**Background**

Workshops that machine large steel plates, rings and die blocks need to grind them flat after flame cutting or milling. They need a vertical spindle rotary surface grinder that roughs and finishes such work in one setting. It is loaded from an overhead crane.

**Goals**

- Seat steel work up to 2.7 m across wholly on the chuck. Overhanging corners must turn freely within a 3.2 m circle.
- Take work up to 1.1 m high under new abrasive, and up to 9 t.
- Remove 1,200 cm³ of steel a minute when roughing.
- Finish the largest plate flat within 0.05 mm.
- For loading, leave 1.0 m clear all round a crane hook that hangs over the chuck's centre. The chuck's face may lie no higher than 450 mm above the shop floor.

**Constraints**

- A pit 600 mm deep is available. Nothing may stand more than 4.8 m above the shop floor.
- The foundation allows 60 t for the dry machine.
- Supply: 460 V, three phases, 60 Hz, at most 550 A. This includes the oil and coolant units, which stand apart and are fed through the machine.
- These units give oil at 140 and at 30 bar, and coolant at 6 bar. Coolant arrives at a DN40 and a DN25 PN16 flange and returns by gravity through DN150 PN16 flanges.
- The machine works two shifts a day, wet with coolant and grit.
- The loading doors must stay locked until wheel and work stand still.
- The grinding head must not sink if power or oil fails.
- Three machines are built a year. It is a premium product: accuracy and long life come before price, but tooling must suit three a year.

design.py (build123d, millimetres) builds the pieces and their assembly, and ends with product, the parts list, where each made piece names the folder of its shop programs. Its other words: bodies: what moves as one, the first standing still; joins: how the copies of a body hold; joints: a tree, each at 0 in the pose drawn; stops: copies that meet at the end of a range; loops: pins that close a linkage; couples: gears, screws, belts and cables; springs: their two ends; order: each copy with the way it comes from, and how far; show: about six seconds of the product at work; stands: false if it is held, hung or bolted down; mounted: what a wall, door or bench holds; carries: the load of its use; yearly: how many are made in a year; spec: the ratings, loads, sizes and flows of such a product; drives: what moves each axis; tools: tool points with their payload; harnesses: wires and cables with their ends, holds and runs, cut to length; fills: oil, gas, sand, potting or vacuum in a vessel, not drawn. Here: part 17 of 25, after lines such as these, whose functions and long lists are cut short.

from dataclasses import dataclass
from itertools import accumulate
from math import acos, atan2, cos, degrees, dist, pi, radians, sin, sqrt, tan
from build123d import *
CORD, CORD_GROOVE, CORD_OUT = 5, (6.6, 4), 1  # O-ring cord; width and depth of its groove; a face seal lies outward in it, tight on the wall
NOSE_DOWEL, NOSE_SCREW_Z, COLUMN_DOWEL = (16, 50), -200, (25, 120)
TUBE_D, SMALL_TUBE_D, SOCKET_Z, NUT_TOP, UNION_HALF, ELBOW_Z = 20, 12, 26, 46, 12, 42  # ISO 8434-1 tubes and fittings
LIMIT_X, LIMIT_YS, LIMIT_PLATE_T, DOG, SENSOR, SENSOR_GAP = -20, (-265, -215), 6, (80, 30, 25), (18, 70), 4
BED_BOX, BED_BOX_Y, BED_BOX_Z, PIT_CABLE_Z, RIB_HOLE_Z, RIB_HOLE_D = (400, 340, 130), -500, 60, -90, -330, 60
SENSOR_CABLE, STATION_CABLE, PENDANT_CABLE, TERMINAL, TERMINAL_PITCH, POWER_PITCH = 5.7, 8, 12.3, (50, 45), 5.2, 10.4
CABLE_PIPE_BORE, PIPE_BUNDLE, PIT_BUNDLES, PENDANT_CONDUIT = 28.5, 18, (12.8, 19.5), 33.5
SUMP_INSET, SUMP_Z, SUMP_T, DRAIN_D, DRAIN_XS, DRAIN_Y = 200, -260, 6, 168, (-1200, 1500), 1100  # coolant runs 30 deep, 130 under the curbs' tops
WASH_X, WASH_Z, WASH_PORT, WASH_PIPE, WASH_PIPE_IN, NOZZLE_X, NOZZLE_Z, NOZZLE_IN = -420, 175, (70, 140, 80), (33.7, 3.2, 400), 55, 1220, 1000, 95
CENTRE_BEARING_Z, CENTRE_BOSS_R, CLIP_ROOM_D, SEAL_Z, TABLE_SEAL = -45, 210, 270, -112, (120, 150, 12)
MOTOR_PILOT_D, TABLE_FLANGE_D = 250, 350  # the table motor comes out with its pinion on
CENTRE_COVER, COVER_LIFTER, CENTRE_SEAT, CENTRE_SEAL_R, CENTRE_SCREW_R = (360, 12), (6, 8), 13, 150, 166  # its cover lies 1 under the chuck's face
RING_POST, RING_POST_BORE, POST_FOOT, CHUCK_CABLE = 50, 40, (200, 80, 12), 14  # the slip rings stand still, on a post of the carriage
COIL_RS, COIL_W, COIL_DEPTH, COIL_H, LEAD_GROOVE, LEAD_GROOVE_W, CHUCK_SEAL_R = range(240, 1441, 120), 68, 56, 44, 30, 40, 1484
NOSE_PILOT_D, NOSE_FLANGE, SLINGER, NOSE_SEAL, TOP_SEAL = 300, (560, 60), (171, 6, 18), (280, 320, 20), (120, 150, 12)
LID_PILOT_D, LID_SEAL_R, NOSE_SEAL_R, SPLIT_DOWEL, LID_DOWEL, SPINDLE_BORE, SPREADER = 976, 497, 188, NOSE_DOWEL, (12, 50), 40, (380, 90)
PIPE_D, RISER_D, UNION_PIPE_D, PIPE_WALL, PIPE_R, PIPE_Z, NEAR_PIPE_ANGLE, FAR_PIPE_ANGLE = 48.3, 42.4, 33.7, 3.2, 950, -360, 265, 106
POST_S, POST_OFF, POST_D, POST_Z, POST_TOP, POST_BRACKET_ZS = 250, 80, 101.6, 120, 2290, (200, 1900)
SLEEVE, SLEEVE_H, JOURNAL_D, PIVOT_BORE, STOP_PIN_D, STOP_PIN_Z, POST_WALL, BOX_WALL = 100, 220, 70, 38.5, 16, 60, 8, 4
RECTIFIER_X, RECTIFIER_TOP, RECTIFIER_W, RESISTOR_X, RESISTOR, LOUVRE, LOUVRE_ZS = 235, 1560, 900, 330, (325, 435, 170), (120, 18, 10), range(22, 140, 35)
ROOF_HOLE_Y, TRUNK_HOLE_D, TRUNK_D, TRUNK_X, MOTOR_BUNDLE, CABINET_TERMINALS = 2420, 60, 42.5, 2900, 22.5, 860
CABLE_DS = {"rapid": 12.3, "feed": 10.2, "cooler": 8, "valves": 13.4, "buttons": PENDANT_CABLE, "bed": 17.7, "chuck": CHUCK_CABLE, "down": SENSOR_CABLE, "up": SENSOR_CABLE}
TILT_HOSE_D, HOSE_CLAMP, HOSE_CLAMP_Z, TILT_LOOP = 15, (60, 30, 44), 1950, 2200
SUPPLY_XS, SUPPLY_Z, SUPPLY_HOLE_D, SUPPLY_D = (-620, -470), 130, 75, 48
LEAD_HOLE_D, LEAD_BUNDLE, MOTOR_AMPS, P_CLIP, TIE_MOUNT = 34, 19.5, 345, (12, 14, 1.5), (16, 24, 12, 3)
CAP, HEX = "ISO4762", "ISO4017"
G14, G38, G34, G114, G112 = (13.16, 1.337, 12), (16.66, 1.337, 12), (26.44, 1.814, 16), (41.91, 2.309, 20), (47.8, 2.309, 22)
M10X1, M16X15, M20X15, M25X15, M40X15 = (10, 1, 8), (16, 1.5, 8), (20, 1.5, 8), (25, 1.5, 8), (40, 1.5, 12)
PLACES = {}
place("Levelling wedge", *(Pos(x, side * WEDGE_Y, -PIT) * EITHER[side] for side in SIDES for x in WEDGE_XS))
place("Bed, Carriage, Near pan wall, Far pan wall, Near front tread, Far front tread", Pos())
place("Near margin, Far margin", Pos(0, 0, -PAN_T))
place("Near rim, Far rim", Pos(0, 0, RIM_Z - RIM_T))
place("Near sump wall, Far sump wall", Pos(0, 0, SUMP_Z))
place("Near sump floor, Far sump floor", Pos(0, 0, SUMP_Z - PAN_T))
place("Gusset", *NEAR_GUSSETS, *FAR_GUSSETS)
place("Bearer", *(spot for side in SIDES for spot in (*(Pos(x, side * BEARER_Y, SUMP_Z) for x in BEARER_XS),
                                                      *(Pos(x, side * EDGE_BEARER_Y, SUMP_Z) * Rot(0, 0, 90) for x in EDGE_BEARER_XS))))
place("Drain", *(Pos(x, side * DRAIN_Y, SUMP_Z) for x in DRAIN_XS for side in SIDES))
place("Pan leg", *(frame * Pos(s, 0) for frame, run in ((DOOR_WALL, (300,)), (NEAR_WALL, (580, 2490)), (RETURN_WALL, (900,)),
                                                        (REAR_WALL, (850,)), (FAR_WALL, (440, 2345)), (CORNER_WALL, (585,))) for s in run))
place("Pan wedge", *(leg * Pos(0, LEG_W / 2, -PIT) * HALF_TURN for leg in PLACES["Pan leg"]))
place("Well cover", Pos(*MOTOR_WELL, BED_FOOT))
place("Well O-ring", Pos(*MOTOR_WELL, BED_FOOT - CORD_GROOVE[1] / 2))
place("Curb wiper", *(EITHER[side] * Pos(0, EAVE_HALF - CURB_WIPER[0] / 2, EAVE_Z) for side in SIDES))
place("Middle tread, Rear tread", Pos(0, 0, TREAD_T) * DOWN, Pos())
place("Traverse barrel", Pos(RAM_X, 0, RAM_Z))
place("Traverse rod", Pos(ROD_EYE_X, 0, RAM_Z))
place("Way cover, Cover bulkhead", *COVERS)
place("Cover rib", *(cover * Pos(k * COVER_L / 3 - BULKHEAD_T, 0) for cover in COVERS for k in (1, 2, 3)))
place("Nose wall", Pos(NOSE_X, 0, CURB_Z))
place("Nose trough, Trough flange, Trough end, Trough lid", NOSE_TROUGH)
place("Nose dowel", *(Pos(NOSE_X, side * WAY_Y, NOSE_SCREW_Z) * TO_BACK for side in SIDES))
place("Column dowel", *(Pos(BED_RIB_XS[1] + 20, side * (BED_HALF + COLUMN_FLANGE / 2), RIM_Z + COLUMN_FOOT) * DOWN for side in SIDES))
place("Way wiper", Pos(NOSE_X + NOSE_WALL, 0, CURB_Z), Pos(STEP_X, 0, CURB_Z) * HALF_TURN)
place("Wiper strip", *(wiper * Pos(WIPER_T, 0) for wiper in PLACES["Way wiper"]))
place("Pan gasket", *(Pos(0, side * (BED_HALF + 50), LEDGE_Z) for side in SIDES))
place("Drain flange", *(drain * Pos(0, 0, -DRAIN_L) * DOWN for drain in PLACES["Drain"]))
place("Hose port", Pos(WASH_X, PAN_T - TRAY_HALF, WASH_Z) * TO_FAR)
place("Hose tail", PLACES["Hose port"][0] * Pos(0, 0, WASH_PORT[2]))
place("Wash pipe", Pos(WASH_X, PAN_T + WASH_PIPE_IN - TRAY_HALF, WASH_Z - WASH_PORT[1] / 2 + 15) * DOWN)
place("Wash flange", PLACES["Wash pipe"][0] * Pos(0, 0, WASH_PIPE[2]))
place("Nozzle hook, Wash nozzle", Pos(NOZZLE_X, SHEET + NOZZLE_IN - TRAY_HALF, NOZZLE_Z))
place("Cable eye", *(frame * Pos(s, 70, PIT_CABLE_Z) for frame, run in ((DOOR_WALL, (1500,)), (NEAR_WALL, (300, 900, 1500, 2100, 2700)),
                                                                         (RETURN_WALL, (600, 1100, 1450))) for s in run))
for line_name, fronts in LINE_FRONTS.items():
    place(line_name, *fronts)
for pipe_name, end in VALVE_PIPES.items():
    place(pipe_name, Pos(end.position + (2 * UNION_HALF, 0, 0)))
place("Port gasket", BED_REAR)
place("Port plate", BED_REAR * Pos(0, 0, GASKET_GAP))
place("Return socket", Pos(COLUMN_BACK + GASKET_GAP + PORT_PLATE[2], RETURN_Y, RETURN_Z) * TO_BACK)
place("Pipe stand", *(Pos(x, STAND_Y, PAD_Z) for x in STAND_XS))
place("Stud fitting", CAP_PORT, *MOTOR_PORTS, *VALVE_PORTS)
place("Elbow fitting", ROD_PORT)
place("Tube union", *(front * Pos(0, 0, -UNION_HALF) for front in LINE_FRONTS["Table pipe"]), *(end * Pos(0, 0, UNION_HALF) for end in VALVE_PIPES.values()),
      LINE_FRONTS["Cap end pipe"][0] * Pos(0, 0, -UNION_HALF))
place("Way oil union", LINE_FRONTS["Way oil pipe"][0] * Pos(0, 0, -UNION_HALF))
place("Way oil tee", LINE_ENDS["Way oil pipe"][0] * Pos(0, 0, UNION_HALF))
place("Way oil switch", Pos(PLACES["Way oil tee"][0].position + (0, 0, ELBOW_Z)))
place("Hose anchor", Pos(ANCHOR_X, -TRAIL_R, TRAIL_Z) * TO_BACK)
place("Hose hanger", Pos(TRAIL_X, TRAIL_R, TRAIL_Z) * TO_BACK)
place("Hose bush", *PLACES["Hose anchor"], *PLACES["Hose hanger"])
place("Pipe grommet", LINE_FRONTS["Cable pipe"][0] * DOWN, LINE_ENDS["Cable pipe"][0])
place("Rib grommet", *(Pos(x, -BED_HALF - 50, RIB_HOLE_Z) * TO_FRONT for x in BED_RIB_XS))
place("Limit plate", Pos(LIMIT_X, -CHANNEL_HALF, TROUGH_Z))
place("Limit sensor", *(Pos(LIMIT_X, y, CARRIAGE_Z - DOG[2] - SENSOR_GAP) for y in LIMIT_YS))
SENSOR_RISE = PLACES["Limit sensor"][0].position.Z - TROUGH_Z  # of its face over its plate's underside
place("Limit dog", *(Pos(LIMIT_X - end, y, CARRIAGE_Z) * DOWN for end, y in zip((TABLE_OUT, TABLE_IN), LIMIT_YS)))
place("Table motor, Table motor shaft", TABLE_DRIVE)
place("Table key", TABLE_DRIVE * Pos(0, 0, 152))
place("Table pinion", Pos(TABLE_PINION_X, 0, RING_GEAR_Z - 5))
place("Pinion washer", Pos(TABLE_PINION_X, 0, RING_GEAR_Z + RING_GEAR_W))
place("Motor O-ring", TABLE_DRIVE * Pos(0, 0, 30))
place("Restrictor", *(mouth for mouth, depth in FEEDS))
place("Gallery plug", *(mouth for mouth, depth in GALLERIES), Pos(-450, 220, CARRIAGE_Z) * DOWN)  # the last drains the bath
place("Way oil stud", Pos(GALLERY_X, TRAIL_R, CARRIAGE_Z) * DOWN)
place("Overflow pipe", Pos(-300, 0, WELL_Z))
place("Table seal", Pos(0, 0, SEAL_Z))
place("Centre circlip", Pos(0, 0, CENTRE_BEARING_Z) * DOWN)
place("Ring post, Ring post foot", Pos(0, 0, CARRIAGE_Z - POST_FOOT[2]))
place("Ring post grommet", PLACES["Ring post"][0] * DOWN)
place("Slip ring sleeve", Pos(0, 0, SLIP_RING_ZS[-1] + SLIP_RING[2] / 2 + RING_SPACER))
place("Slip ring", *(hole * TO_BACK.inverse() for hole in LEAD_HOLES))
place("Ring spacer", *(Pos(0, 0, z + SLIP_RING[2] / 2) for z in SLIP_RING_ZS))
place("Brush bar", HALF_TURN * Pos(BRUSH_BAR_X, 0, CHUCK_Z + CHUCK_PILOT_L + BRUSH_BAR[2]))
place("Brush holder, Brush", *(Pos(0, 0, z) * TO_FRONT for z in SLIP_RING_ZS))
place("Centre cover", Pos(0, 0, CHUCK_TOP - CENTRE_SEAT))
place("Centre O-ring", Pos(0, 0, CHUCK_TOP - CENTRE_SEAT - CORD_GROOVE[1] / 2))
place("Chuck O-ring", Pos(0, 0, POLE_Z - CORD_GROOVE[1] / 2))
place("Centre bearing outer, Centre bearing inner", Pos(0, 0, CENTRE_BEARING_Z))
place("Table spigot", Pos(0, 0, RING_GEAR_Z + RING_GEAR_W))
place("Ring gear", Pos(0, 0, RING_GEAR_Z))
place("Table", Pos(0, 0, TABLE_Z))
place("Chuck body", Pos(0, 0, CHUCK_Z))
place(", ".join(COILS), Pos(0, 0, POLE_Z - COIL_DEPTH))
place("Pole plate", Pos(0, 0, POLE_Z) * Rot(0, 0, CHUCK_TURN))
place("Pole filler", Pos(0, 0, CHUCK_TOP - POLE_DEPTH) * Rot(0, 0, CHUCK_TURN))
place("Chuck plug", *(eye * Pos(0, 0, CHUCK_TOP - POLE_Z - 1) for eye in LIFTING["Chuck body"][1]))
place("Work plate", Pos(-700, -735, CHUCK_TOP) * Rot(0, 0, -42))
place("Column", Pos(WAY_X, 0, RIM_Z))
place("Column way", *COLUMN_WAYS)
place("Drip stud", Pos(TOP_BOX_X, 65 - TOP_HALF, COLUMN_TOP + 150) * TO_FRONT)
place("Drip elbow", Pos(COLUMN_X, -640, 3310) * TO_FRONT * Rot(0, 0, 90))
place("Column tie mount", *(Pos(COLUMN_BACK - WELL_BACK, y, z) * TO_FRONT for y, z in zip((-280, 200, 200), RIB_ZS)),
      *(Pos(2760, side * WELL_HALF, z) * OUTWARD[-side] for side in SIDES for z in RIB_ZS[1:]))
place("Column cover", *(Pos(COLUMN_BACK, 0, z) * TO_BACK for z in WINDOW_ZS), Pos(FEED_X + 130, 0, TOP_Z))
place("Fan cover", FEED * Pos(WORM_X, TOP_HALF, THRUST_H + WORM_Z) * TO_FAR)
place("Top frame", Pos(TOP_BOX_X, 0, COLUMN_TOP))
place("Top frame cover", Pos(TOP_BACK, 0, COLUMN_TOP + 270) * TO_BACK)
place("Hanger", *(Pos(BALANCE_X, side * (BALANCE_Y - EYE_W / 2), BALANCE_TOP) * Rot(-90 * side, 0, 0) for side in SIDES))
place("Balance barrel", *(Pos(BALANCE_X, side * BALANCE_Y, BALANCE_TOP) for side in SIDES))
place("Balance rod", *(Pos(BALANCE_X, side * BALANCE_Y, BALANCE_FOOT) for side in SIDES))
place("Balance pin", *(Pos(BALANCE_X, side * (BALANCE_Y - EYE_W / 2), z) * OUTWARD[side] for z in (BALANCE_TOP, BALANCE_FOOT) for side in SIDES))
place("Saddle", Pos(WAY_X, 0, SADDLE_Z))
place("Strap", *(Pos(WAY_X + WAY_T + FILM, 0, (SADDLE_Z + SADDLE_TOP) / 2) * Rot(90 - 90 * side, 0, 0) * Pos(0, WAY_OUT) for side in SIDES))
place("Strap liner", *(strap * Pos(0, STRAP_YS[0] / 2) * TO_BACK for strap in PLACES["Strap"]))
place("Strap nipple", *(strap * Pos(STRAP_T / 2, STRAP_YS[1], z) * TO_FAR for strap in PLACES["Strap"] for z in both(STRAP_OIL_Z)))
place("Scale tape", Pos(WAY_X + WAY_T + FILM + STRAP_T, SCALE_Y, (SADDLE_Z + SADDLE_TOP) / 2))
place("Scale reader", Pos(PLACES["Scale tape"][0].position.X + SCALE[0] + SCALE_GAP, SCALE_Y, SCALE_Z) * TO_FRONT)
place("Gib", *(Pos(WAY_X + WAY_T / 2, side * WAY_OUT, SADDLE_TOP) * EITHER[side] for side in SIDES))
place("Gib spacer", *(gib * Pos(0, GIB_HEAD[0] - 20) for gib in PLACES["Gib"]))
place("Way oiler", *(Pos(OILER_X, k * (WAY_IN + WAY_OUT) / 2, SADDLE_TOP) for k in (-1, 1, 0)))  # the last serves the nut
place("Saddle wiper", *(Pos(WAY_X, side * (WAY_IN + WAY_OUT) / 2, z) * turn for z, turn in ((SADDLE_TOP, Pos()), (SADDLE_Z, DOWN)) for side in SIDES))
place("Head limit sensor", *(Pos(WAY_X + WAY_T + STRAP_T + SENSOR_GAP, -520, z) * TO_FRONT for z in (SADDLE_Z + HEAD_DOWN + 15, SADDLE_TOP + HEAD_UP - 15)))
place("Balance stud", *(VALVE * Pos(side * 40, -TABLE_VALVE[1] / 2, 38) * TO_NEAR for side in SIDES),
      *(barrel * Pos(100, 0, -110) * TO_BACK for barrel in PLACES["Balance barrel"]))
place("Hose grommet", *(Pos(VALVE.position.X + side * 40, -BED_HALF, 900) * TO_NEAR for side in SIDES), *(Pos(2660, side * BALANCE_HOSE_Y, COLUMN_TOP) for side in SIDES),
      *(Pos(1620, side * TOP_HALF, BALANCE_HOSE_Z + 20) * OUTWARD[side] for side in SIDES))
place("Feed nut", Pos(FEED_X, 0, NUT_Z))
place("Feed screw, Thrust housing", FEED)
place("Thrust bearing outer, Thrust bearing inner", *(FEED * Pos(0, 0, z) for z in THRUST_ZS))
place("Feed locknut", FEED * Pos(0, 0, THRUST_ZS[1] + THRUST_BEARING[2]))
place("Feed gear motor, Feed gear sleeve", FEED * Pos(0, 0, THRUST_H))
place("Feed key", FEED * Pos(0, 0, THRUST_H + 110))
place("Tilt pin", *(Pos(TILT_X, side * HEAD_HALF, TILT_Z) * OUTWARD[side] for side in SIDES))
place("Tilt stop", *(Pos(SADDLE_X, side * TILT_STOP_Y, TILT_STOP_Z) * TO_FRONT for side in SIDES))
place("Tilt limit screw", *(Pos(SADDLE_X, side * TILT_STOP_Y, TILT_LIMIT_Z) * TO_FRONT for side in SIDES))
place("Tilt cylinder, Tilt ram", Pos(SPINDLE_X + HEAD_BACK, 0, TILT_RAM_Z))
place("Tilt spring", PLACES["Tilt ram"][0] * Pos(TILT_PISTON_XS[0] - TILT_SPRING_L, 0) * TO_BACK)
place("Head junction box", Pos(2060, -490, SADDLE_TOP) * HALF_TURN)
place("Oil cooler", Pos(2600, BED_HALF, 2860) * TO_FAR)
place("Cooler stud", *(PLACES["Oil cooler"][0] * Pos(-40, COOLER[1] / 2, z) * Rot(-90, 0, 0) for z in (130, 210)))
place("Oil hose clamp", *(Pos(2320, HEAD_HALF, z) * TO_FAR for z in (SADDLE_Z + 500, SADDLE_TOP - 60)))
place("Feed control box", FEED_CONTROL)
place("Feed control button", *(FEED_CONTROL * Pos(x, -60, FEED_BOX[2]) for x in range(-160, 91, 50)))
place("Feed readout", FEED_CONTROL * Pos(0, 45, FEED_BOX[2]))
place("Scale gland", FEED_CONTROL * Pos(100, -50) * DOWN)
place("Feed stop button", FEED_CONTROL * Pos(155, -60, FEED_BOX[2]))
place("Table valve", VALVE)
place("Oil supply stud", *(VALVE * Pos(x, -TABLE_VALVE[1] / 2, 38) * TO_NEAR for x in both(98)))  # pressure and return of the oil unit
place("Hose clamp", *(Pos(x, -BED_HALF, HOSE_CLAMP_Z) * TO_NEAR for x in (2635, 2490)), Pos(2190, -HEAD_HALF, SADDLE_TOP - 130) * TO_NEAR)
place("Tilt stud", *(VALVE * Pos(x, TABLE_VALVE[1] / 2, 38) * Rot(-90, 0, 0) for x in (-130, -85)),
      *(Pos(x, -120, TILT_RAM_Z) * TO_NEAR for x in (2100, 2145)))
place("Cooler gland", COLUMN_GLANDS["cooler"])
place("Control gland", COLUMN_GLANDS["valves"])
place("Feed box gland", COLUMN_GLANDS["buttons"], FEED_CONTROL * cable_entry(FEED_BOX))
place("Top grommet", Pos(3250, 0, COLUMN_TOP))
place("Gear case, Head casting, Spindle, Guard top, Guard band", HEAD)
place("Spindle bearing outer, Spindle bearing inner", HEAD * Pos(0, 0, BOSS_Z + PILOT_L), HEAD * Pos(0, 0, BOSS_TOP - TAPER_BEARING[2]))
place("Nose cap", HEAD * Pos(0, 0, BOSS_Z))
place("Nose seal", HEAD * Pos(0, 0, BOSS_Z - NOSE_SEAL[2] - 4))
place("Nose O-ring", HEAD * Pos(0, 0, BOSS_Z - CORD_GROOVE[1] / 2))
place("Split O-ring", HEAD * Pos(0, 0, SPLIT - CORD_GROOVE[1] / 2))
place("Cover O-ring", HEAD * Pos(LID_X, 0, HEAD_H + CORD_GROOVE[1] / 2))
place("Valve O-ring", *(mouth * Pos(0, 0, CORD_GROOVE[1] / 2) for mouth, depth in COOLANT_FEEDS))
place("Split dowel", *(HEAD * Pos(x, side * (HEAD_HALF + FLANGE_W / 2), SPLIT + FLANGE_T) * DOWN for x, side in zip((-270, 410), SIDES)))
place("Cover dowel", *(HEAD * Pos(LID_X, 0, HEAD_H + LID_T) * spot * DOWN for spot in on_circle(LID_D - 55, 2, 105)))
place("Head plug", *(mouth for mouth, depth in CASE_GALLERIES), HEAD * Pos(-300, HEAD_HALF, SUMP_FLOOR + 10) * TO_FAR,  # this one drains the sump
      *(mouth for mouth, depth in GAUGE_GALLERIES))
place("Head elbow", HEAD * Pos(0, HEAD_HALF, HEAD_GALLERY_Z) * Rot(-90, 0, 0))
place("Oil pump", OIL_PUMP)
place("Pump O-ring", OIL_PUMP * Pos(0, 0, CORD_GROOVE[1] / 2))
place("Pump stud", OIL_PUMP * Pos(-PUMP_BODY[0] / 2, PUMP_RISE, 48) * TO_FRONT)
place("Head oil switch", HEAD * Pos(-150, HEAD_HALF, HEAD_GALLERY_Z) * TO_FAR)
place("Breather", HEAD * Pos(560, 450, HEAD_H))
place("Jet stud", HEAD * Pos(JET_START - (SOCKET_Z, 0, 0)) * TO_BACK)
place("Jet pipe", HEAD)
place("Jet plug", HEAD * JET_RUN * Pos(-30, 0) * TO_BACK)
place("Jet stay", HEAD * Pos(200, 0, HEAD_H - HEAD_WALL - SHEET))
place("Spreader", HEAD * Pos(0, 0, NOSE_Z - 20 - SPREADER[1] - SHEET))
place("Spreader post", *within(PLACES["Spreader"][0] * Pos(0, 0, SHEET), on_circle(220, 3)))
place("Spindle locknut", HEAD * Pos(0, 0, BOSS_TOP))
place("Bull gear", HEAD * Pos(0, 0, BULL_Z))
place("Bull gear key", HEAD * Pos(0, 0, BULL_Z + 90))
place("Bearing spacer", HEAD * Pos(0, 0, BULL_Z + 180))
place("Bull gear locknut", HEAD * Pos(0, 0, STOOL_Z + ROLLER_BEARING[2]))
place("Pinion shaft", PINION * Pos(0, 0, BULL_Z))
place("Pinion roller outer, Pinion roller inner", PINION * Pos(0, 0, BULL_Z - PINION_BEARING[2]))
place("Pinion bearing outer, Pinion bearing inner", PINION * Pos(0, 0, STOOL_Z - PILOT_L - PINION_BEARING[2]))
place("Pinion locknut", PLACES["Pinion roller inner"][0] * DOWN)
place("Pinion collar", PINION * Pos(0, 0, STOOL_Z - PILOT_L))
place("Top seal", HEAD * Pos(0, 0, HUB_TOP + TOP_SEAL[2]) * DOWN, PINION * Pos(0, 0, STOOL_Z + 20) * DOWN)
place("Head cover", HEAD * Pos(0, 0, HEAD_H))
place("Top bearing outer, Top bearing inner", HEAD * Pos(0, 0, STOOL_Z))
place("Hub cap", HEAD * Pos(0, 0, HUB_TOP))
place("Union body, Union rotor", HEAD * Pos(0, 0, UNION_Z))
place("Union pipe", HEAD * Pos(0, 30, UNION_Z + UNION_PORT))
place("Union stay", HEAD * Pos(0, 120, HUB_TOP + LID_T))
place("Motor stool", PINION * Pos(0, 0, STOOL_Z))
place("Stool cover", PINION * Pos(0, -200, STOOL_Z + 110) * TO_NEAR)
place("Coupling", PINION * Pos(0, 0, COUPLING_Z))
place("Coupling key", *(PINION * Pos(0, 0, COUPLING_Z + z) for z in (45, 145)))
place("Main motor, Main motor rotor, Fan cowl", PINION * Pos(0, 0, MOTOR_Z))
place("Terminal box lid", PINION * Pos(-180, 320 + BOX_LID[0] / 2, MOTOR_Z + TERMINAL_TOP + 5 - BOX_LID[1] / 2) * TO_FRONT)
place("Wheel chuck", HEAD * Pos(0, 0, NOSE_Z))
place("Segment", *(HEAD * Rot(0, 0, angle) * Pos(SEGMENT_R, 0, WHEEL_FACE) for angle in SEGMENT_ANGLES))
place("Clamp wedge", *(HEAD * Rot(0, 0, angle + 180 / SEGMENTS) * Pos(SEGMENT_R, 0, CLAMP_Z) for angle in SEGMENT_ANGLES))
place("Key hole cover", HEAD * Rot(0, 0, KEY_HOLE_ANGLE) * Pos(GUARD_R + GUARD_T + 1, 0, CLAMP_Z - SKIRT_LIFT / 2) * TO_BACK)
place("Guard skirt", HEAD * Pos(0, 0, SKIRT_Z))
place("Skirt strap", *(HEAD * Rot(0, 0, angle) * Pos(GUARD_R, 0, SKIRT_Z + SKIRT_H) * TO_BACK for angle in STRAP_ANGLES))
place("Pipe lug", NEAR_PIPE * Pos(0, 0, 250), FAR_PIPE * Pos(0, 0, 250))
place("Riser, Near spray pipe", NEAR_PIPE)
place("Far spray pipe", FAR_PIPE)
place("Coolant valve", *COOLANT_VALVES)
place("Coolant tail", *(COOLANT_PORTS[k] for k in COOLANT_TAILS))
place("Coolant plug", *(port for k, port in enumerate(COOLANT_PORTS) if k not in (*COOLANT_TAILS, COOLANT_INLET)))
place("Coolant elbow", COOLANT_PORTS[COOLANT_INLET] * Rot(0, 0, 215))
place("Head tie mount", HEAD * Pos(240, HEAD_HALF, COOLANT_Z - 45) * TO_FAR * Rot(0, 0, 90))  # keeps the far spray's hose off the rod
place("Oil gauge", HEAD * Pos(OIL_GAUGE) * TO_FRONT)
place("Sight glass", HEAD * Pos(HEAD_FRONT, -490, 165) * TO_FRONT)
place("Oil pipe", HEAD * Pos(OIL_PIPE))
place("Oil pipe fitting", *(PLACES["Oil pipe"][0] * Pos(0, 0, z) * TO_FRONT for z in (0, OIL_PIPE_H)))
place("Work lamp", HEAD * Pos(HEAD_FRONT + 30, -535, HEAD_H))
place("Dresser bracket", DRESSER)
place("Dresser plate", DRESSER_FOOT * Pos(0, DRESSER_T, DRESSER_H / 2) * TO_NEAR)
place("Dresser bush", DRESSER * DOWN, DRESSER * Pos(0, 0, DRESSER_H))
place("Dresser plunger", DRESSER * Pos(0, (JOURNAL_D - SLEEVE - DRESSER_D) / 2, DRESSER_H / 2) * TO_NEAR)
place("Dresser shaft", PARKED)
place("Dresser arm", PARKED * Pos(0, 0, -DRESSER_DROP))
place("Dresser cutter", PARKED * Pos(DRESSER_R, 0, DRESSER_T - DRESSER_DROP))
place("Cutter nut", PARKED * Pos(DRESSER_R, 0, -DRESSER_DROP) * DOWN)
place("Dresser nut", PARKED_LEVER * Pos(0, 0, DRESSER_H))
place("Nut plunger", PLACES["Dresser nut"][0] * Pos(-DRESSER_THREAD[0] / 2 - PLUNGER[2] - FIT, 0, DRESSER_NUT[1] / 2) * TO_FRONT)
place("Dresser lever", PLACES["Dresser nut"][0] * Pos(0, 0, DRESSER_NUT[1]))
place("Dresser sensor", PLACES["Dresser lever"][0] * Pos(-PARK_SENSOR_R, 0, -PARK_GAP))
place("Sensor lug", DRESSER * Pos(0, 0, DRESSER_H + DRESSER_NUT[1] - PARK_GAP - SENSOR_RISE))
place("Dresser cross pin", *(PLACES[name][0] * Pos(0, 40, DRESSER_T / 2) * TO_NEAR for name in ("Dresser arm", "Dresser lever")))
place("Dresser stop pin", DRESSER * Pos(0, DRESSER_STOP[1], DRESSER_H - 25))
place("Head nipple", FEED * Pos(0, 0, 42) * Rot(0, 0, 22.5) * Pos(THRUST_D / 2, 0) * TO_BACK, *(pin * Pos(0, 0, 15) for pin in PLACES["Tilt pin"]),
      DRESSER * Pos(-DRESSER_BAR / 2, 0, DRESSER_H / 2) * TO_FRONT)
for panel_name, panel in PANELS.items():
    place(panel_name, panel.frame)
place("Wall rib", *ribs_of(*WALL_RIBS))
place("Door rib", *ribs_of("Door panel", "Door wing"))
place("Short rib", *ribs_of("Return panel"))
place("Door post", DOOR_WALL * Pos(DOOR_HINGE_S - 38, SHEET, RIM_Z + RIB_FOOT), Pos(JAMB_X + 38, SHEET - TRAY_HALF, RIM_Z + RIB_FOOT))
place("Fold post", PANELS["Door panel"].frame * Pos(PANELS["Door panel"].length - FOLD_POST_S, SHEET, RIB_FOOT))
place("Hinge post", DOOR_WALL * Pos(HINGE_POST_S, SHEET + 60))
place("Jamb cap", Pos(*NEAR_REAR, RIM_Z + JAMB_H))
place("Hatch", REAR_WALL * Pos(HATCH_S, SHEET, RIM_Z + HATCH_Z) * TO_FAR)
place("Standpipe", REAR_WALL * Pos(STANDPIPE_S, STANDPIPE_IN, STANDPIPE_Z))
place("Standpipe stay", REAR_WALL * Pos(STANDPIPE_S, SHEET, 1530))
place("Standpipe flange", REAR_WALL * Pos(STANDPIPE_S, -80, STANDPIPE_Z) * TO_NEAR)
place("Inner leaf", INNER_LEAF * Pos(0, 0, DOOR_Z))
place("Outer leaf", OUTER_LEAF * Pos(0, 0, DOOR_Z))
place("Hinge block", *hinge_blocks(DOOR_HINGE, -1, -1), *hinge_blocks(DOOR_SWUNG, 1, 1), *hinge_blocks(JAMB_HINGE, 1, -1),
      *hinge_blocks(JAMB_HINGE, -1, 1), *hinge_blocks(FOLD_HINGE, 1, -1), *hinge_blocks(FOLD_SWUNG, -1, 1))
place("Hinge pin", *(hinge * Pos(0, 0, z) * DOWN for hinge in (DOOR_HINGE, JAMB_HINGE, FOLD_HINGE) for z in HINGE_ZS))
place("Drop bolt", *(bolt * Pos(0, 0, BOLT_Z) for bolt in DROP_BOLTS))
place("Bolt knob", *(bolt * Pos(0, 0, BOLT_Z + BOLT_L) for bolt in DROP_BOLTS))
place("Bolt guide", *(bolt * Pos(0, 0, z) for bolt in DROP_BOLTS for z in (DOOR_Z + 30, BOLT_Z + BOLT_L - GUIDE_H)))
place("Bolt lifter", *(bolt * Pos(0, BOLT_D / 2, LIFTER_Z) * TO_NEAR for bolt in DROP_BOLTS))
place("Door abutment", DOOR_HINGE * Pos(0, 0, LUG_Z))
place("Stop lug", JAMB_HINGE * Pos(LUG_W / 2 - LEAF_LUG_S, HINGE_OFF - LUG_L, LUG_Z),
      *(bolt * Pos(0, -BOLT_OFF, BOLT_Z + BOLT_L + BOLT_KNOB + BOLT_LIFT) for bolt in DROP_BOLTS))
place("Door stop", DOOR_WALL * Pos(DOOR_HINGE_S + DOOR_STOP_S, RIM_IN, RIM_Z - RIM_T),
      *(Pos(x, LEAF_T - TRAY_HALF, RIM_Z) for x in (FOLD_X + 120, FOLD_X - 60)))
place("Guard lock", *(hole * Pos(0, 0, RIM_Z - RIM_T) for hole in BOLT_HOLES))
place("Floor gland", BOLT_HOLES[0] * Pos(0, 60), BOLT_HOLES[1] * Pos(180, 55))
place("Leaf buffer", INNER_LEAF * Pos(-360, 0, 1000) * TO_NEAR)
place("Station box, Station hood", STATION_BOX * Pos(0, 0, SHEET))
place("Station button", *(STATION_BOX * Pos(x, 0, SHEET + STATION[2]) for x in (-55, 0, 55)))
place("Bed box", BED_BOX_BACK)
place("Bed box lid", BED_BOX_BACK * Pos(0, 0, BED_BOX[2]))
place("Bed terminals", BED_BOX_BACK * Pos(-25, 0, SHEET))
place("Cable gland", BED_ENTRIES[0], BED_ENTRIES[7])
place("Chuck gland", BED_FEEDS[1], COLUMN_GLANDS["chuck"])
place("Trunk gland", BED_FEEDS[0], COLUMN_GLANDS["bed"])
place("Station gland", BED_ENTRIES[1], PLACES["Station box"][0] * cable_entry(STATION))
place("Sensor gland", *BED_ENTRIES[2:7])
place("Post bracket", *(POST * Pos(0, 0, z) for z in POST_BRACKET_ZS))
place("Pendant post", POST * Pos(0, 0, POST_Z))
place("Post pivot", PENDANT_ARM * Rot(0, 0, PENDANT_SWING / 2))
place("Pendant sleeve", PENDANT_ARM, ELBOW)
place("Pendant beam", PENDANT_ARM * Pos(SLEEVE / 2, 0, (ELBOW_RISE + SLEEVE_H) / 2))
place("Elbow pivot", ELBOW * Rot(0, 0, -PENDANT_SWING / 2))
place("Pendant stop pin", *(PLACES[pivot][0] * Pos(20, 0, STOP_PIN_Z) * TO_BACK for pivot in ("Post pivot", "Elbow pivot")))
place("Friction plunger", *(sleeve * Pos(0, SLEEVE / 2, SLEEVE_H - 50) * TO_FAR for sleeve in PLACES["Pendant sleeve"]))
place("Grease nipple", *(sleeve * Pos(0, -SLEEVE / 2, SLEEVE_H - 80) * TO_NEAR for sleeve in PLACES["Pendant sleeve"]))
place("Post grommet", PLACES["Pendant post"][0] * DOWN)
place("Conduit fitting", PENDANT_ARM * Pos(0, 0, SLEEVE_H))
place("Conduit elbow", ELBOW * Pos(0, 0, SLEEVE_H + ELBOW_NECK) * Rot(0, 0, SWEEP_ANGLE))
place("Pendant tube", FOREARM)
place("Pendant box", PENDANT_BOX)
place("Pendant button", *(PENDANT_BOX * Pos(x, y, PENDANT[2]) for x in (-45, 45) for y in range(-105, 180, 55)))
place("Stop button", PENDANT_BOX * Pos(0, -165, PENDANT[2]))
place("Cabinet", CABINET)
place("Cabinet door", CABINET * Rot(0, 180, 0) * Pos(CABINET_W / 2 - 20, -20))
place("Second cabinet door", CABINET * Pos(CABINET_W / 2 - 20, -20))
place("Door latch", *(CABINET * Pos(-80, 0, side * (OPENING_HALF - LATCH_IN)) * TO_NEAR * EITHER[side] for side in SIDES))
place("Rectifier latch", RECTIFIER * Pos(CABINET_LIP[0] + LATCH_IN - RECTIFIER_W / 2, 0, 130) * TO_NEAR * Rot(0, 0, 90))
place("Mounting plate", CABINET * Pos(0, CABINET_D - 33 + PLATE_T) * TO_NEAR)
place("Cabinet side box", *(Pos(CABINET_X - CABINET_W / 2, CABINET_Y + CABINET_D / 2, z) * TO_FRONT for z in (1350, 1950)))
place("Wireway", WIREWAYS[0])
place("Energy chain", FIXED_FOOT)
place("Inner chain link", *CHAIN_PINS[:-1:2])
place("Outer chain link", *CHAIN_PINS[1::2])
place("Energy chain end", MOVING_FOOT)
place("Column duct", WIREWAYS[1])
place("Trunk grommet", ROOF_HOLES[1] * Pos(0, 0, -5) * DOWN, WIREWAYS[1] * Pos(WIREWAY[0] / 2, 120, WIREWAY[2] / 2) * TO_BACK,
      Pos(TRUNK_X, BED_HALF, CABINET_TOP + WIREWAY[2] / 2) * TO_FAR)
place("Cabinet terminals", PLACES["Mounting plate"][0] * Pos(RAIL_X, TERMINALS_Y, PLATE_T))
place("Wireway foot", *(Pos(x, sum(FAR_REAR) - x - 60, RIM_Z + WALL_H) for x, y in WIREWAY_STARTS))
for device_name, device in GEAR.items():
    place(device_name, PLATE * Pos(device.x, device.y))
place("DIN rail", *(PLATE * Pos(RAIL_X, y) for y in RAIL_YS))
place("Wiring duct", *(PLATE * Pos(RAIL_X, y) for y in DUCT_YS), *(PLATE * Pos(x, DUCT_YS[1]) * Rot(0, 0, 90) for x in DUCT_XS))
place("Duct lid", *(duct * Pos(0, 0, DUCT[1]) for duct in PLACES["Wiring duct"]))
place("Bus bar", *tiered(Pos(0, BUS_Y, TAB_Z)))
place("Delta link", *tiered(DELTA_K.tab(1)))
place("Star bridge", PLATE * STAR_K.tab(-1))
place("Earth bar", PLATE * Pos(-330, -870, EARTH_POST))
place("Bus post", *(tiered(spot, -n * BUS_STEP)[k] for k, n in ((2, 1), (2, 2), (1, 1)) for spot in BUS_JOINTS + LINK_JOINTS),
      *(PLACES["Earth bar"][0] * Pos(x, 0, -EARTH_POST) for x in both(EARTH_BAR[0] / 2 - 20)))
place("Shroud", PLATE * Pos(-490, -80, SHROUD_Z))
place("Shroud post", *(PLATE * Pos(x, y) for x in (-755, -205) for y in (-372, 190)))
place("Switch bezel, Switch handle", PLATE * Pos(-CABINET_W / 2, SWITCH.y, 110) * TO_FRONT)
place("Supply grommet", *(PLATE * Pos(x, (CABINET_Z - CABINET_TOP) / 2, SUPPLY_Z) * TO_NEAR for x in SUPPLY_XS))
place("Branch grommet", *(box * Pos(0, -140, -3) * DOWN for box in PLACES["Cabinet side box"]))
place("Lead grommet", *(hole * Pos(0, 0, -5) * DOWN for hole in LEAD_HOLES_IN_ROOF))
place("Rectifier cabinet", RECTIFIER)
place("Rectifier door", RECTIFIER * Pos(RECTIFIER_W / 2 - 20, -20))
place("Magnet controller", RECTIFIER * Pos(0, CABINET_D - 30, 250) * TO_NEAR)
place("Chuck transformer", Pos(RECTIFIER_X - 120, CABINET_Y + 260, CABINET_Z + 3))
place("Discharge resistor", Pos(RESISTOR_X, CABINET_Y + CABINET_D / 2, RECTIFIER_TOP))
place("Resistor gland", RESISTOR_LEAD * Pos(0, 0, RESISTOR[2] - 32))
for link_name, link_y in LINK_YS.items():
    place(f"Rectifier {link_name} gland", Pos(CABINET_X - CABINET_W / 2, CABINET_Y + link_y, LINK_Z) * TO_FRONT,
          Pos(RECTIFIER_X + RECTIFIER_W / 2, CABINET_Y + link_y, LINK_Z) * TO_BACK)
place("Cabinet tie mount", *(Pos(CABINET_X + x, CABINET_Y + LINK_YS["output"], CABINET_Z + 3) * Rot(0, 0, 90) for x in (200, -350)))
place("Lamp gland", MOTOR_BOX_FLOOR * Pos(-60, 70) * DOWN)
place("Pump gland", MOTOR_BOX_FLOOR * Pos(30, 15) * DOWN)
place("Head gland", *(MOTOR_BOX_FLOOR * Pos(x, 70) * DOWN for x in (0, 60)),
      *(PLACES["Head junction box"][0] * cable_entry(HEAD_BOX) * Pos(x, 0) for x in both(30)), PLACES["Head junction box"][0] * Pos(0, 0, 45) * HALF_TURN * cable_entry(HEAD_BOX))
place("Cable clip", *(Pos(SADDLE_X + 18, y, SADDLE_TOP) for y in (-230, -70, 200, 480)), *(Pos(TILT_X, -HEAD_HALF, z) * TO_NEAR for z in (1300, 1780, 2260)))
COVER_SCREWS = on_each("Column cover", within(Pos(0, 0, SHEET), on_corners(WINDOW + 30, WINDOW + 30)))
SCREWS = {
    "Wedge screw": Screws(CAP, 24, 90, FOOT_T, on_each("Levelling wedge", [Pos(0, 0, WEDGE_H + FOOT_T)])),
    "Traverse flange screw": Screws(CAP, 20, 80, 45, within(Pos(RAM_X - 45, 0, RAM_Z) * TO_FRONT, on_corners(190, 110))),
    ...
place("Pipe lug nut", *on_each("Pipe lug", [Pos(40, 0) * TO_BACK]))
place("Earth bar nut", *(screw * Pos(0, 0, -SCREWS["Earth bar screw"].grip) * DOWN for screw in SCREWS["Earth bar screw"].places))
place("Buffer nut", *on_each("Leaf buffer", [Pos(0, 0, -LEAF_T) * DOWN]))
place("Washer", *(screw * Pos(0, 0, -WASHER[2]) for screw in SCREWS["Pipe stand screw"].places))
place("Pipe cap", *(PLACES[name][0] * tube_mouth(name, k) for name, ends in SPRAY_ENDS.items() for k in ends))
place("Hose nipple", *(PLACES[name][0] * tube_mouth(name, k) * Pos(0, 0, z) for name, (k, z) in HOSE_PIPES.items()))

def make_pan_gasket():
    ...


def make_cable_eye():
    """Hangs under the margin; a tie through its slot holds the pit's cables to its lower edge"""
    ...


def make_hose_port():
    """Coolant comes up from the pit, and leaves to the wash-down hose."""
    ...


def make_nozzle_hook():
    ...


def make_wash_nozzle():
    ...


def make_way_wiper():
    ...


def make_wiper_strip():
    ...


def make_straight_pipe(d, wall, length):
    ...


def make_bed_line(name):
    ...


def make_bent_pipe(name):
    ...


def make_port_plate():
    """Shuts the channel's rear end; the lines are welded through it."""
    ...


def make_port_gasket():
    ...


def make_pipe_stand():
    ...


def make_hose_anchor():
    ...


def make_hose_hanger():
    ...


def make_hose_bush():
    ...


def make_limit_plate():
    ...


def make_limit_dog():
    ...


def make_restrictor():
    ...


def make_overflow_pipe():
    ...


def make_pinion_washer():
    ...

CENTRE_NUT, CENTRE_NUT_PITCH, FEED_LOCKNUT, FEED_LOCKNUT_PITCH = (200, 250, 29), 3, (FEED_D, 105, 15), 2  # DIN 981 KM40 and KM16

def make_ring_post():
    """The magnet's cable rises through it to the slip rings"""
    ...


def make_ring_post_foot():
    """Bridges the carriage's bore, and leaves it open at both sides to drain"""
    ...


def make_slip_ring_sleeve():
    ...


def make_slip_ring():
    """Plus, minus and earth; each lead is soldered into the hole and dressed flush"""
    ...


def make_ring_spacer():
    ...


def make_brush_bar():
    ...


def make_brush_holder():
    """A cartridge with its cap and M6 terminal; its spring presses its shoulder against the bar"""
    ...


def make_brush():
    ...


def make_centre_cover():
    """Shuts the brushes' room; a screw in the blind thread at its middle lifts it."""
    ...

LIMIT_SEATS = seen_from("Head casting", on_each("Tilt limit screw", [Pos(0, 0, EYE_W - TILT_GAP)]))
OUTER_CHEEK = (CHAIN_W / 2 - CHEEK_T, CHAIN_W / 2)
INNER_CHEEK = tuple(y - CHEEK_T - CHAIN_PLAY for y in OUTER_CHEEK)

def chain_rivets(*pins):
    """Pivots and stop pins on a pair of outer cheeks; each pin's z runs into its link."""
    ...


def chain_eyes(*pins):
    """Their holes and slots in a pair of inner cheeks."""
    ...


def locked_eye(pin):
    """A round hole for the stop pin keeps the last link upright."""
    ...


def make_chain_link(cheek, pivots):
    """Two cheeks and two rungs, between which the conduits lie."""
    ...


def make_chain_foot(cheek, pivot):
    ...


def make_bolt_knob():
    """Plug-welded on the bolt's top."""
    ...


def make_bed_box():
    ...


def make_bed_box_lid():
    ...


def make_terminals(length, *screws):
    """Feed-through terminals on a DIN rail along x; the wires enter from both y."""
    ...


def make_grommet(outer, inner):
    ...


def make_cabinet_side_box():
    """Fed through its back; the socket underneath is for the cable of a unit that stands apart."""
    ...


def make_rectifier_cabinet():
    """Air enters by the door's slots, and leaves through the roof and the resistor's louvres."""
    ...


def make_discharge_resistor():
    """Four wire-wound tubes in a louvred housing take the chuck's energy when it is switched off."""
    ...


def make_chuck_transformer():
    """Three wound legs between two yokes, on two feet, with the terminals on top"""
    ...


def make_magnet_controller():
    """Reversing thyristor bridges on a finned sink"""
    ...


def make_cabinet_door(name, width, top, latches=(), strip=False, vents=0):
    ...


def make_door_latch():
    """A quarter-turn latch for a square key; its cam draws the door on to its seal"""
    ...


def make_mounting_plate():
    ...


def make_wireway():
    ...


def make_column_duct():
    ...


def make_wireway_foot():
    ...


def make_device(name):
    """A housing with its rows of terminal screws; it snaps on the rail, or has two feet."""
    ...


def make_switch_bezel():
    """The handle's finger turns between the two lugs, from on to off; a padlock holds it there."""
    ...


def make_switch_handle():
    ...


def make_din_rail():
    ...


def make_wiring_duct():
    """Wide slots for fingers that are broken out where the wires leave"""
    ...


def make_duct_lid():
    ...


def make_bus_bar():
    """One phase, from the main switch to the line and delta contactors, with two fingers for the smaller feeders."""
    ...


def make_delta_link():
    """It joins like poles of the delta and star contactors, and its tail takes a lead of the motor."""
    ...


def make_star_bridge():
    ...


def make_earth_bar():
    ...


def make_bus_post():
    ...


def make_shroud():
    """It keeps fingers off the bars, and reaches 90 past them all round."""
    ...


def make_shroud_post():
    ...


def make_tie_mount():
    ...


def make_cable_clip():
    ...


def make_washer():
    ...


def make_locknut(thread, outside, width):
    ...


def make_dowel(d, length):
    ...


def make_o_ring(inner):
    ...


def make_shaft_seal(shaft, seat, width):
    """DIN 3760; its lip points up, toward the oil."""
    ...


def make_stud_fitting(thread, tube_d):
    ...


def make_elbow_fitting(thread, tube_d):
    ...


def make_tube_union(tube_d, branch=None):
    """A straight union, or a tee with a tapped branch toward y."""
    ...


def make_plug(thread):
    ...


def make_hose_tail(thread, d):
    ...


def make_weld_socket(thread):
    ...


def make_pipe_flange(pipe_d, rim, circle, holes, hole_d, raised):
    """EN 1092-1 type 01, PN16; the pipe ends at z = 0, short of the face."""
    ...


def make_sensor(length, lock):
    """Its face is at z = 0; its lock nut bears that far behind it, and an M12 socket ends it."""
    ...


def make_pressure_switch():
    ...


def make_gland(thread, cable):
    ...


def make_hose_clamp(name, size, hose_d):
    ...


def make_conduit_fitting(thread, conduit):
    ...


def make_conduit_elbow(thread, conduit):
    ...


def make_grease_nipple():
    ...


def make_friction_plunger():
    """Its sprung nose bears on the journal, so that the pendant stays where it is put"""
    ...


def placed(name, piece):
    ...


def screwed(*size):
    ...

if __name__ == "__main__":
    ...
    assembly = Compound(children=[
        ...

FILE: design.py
        *placed("Rectifier cabinet", make_rectifier_cabinet()),  # Rectifier cabinet
        *placed("Rectifier door", make_cabinet_door("Rectifier door", RECTIFIER_W - 20, RECTIFIER_TOP, PLACES["Rectifier latch"], vents=8)),  # Rectifier door
        *placed("Rectifier latch", make_door_latch()),  # Rectifier latch
        *placed("Discharge resistor", make_discharge_resistor()),  # Discharge resistor
        *placed("Chuck transformer", make_chuck_transformer()),  # Chuck transformer
        *placed("Magnet controller", make_magnet_controller()),  # Magnet controller
        *placed("Mounting plate", make_mounting_plate()),  # Mounting plate
        *placed("Cabinet side box", make_cabinet_side_box()),  # Cabinet side box
        *placed("Wireway", make_wireway()),  # Wireway
        *placed("Energy chain", make_chain_foot(OUTER_CHEEK, chain_rivets)),  # Energy chain
        *placed("Inner chain link", make_chain_link(INNER_CHEEK, chain_eyes)),  # Inner chain link
        *placed("Outer chain link", make_chain_link(OUTER_CHEEK, chain_rivets)),  # Outer chain link
        *placed("Energy chain end", make_chain_foot(INNER_CHEEK, locked_eye)),  # Energy chain end
        *placed("Wireway foot", make_wireway_foot()),  # Wireway foot
        *placed("Nose dowel", make_dowel(*NOSE_DOWEL)),  # Nose dowel
        *placed("Split dowel", make_dowel(*SPLIT_DOWEL)),  # Nose dowel
        *placed("Column dowel", make_dowel(*COLUMN_DOWEL)),  # Column dowel
        *placed("Way wiper", make_way_wiper()),  # Way wiper
        *placed("Wiper strip", make_wiper_strip()),  # Wiper strip
        *placed("Pan gasket", make_pan_gasket()),  # Pan gasket
        *placed("Drain flange", make_pipe_flange(DRAIN_D, 285, 240, 8, 22, 212)),  # Drain flange
        *placed("Standpipe flange", make_pipe_flange(PIPE_D, 150, 110, 4, 18, 88)),  # Standpipe flange
        *placed("Wash flange", make_pipe_flange(WASH_PIPE[0], 115, 85, 4, 14, 68)),  # Wash flange
        *placed("Hose port", make_hose_port()),  # Hose port
        *placed("Hose tail", make_hose_tail(G34, 25)),  # Hose tail
        *placed("Wash pipe", make_straight_pipe(*WASH_PIPE)),  # Wash pipe
        *placed("Nozzle hook", make_nozzle_hook()),  # Nozzle hook
        *placed("Wash nozzle", make_wash_nozzle()),  # Wash nozzle
        *placed("Cable eye", make_cable_eye()),  # Cable eye
        *placed("Table pipe", make_bed_line("Table pipe")),  # Table pipe
        *placed("Rod end pipe", make_bed_line("Rod end pipe")),  # Rod end pipe
        *placed("Cap end pipe", make_bed_line("Cap end pipe")),  # Cap end pipe
        *placed("Way oil pipe", make_bed_line("Way oil pipe")),  # Way oil pipe
        *placed("Cable pipe", make_bed_line("Cable pipe")),  # Cable pipe
        *placed("Table forward pipe", make_bent_pipe("Table forward pipe")),  # Table forward pipe
        *placed("Table reverse pipe", make_bent_pipe("Table reverse pipe")),  # Table reverse pipe
        *placed("Traverse in pipe", make_bent_pipe("Traverse in pipe")),  # Traverse in pipe
        *placed("Traverse out pipe", make_bent_pipe("Traverse out pipe")),  # Traverse out pipe
        *placed("Port gasket", make_port_gasket()),  # Port gasket
        *placed("Port plate", make_port_plate()),  # Port plate
        *placed("Return socket", make_weld_socket(G112)),  # Return socket
        *placed("Pipe stand", make_pipe_stand()),  # Pipe stand
        *placed("Stud fitting", make_stud_fitting(G34, TUBE_D)),  # Stud fitting
        *placed("Oil supply stud", make_stud_fitting(G34, TUBE_D)),  # Stud fitting
        *placed("Drip stud", make_stud_fitting(G34, TUBE_D)),  # Stud fitting
        *placed("Cooler stud", make_stud_fitting(G34, TUBE_D)),  # Stud fitting
        *placed("Pump stud", make_stud_fitting(G34, TUBE_D)),  # Stud fitting
        *placed("Elbow fitting", make_elbow_fitting(G34, TUBE_D)),  # Elbow fitting
        *placed("Drip elbow", make_elbow_fitting(G34, TUBE_D)),  # Elbow fitting
        *placed("Head elbow", make_elbow_fitting(G34, TUBE_D)),  # Elbow fitting
        *placed("Tube union", make_tube_union(TUBE_D)),  # Tube union
        *placed("Way oil union", make_tube_union(SMALL_TUBE_D)),  # Way oil union
        *placed("Way oil tee", make_tube_union(SMALL_TUBE_D, G14)),  # Way oil tee
        *placed("Way oil stud", make_stud_fitting(G38, SMALL_TUBE_D)),  # Way oil stud
        *placed("Way oil switch", make_pressure_switch()),  # Way oil switch
        *placed("Head oil switch", make_pressure_switch()),  # Way oil switch
        *placed("Hose anchor", make_hose_anchor()),  # Hose anchor
        *placed("Hose hanger", make_hose_hanger()),  # Hose hanger
        *placed("Hose bush", make_hose_bush()),  # Hose bush
        *placed("Pipe grommet", make_grommet(CABLE_PIPE_BORE, PIPE_BUNDLE)),  # Pipe grommet
        *placed("Branch grommet", make_grommet(CABLE_PIPE_BORE, PIPE_BUNDLE)),  # Pipe grommet
        *placed("Ring post grommet", make_grommet(RING_POST_BORE, CHUCK_CABLE)),  # Ring post grommet
        *placed("Rib grommet", make_grommet(RIB_HOLE_D, PIT_BUNDLES[1])),  # Rib grommet
        *placed("Limit plate", make_limit_plate()),  # Limit plate
        *placed("Limit sensor", make_sensor(SENSOR[1], SENSOR_RISE - LIMIT_PLATE_T - 4)),  # Limit sensor
        *placed("Dresser sensor", make_sensor(SENSOR[1], SENSOR_RISE - LIMIT_PLATE_T - 4)),  # Limit sensor
        *placed("Limit dog", make_limit_dog()),  # Limit dog
        *placed("Pinion washer", make_pinion_washer()),  # Pinion washer
        *placed("Motor O-ring", make_o_ring(MOTOR_PILOT_D - 9)),  # Motor O-ring
        *placed("Restrictor", make_restrictor()),  # Restrictor
        *placed("Gallery plug", make_plug(G38)),  # Gallery plug
        *placed("Head plug", make_plug(G38)),  # Gallery plug
        *placed("Overflow pipe", make_overflow_pipe()),  # Overflow pipe
        *placed("Table seal", make_shaft_seal(*TABLE_SEAL)),  # Shaft seal
        *placed("Top seal", make_shaft_seal(*TOP_SEAL)),  # Shaft seal
        *placed("Slip ring sleeve", make_slip_ring_sleeve()),  # Slip ring sleeve
        *placed("Slip ring", make_slip_ring()),  # Slip ring
        *placed("Ring spacer", make_ring_spacer()),  # Ring spacer
        *placed("Ring post", make_ring_post()),  # Ring post
        *placed("Ring post foot", make_ring_post_foot()),  # Ring post foot
        *placed("Centre cover", make_centre_cover()),  # Centre cover
        *placed("Centre O-ring", make_o_ring(2 * (CENTRE_SEAL_R + CORD_OUT) - CORD)),  # Centre O-ring
        *placed("Feed locknut", make_locknut(*FEED_LOCKNUT)),  # Feed locknut
        *placed("Brush bar", make_brush_bar()),  # Brush bar
        *placed("Brush holder", make_brush_holder()),  # Brush holder
        *placed("Brush", make_brush()),  # Brush
        *placed("Chuck O-ring", make_o_ring(2 * CHUCK_SEAL_R - CORD)),  # Chuck O-ring
        *placed("Bolt knob", make_bolt_knob()),  # Bolt knob
        *placed("Friction plunger", make_friction_plunger()),  # Friction plunger
        *placed("Dresser plunger", make_friction_plunger()),  # Friction plunger
        *placed("Nut plunger", make_friction_plunger()),  # Friction plunger
        *placed("Grease nipple", make_grease_nipple()),  # Grease nipple
        *placed("Head nipple", make_grease_nipple()),  # Grease nipple
        *placed("Strap nipple", make_grease_nipple()),  # Grease nipple
        *placed("Post grommet", make_grommet(POST_D - 2 * POST_WALL, PENDANT_CABLE)),  # Post grommet
        *placed("Conduit fitting", make_conduit_fitting(M40X15, PENDANT_CONDUIT)),  # Conduit fitting
        *placed("Conduit elbow", make_conduit_elbow(M40X15, PENDANT_CONDUIT)),  # Conduit elbow
        *placed("Bed box", make_bed_box()),  # Bed box
        *placed("Bed box lid", make_bed_box_lid()),  # Bed box lid
        *placed("Bed terminals", make_terminals(300)),  # Bed terminals
        *placed("Cable gland", make_gland(M20X15, PENDANT_CABLE)),  # Cable gland
        *placed("Lamp gland", make_gland(M20X15, PENDANT_CABLE)),  # Cable gland
        *placed("Rectifier supply gland", make_gland(M20X15, PENDANT_CABLE)),  # Cable gland
        *placed("Resistor gland", make_gland(M20X15, PENDANT_CABLE)),  # Cable gland
        *placed("Feed box gland", make_gland(M20X15, PENDANT_CABLE)),  # Cable gland
        *placed("Station gland", make_gland(M20X15, STATION_CABLE)),  # Station gland
        *placed("Rectifier control gland", make_gland(M20X15, STATION_CABLE)),  # Station gland
        *placed("Cooler gland", make_gland(M20X15, STATION_CABLE)),  # Station gland
        *placed("Pump gland", make_gland(M20X15, STATION_CABLE)),  # Station gland
        *placed("Sensor gland", make_gland(M16X15, SENSOR_CABLE)),  # Sensor gland
        *placed("Head gland", make_gland(M16X15, SENSOR_CABLE)),  # Sensor gland
        *placed("Floor gland", make_gland(M16X15, SENSOR_CABLE)),  # Sensor gland
        *placed("Scale gland", make_gland(M16X15, SENSOR_CABLE)),  # Sensor gland
        *placed("Chuck gland", make_gland(M20X15, CABLE_DS["chuck"])),  # Chuck gland
        *placed("Rectifier output gland", make_gland(M20X15, CABLE_DS["chuck"])),  # Chuck gland
        *placed("Control gland", make_gland(M20X15, CABLE_DS["valves"])),  # Control gland
        *placed("Trunk gland", make_gland(M25X15, CABLE_DS["bed"])),  # Trunk gland
        *placed("Trunk grommet", make_grommet(TRUNK_HOLE_D, TRUNK_D)),  # Trunk grommet
        *placed("Top grommet", make_grommet(TRUNK_HOLE_D, MOTOR_BUNDLE)),  # Top grommet
        *placed("Column duct", make_column_duct()),  # Column duct
        *placed("Cabinet terminals", make_terminals(CABINET_TERMINALS, "Terminal rail screw")),  # Cabinet terminals
        *placed("Hose clamp", make_hose_clamp("Hose clamp", HOSE_CLAMP, TILT_HOSE_D)),  # Hose clamp
        *placed("Main switch", make_device("Main switch")),  # Main switch
        *placed("Line contactor", make_device("Line contactor")),  # Line contactor
        *placed("Delta contactor", make_device("Delta contactor")),  # Contactor
        *placed("Star contactor", make_device("Star contactor")),  # Contactor
        *placed("Wheel brake", make_device("Wheel brake")),  # Wheel brake
        *placed("Control supply", make_device("Control supply")),  # Control supply
        *placed("Control fuses", make_device("Control fuses")),  # Control fuses
        *placed("Safety relay", make_device("Safety relay")),  # Safety relay
        *placed("Controller", make_device("Controller")),  # Controller
        *placed("Fuse holder", make_device("Fuse holder")),  # Fuse holder
        *placed("Supply breaker", make_device("Supply breaker")),  # Branch breaker
        *placed("Feed breaker", make_device("Feed breaker")),  # Branch breaker
        *placed("Magnet breaker", make_device("Magnet breaker")),  # Branch breaker
        *placed("Rapid starter", make_device("Rapid starter")),  # Rapid starter
        *placed("Cooler starter", make_device("Cooler starter")),  # Motor starter
        *placed("Pump starter", make_device("Cooler starter")),  # Motor starter
        *placed("Coil relays", make_device("Coil relays")),  # Coil relays
        *placed("Drive contactor", make_device("Drive contactor")),  # Drive contactor
        *placed("Coil transformer", make_device("Coil transformer")),  # Coil transformer
        *placed("Feed inverter", make_device("Feed inverter")),  # Feed inverter
        *placed("Magnet terminals", make_device("Magnet terminals")),  # Magnet terminals
        *placed("DIN rail", make_din_rail()),  # DIN rail
        *placed("Wiring duct", make_wiring_duct()),  # Wiring duct
        *placed("Duct lid", make_duct_lid()),  # Duct lid
        *placed("Bus bar", make_bus_bar()),  # Bus bar
        *placed("Delta link", make_delta_link()),  # Delta link
        *placed("Star bridge", make_star_bridge()),  # Star bridge
        *placed("Earth bar", make_earth_bar()),  # Earth bar
        *placed("Bus post", make_bus_post()),  # Bus post
        *placed("Shroud", make_shroud()),  # Shroud
        *placed("Shroud post", make_shroud_post()),  # Shroud post
        *placed("Switch bezel", make_switch_bezel()),  # Switch bezel
        *placed("Switch handle", make_switch_handle()),  # Switch handle
        *placed("Supply grommet", make_grommet(SUPPLY_HOLE_D, SUPPLY_D)),  # Supply grommet
        *placed("Lead grommet", make_grommet(LEAD_HOLE_D, LEAD_BUNDLE)),  # Lead grommet
        *placed("Column tie mount", make_tie_mount()),  # Tie mount
        *placed("Cabinet tie mount", make_tie_mount()),  # Tie mount
        *placed("Head tie mount", make_tie_mount()),  # Tie mount
        *placed("Washer", make_washer()),  # Washer
        *placed("Cable clip", make_cable_clip()),  # Cable clip
        *screwed(CAP, 6, 12),  # Cap screw M6x12
        *screwed(HEX, 10, 16),  # Hex screw M10x16
        *screwed(HEX, 10, 20),  # Hex screw M10x20
        *screwed(HEX, 10, 30),  # Hex screw M10x30
        *screwed(HEX, 10, 60),  # Hex screw M10x60
        *screwed(HEX, 10, 90),  # Hex screw M10x90
        *screwed(HEX, 12, 25),  # Hex screw M12x25
        *screwed(HEX, 16, 35),  # Hex screw M16x35
        *screwed(HEX, 16, 50),  # Hex screw M16x50
        *screwed(HEX, 20, 55),  # Hex screw M20x55
        *screwed(HEX, 30, 90),  # Hex screw M30x90
        *screwed(HEX, 36, 130),  # Hex screw M36x130
        *screwed(CAP, 6, 20),  # Cap screw M6x20
        *screwed(CAP, 6, 55),  # Cap screw M6x55
        *screwed(CAP, 6, 80),  # Cap screw M6x80
        *screwed(CAP, 8, 16),  # Cap screw M8x16
        *screwed(CAP, 8, 30),  # Cap screw M8x30
        *screwed(CAP, 8, 160),  # Cap screw M8x160
        *screwed(CAP, 10, 40),  # Cap screw M10x40
        *screwed(CAP, 10, 55),  # Cap screw M10x55
        *screwed(CAP, 10, 110),  # Cap screw M10x110
        *screwed(CAP, 12, 35),  # Cap screw M12x35
        *screwed(CAP, 12, 55),  # Cap screw M12x55
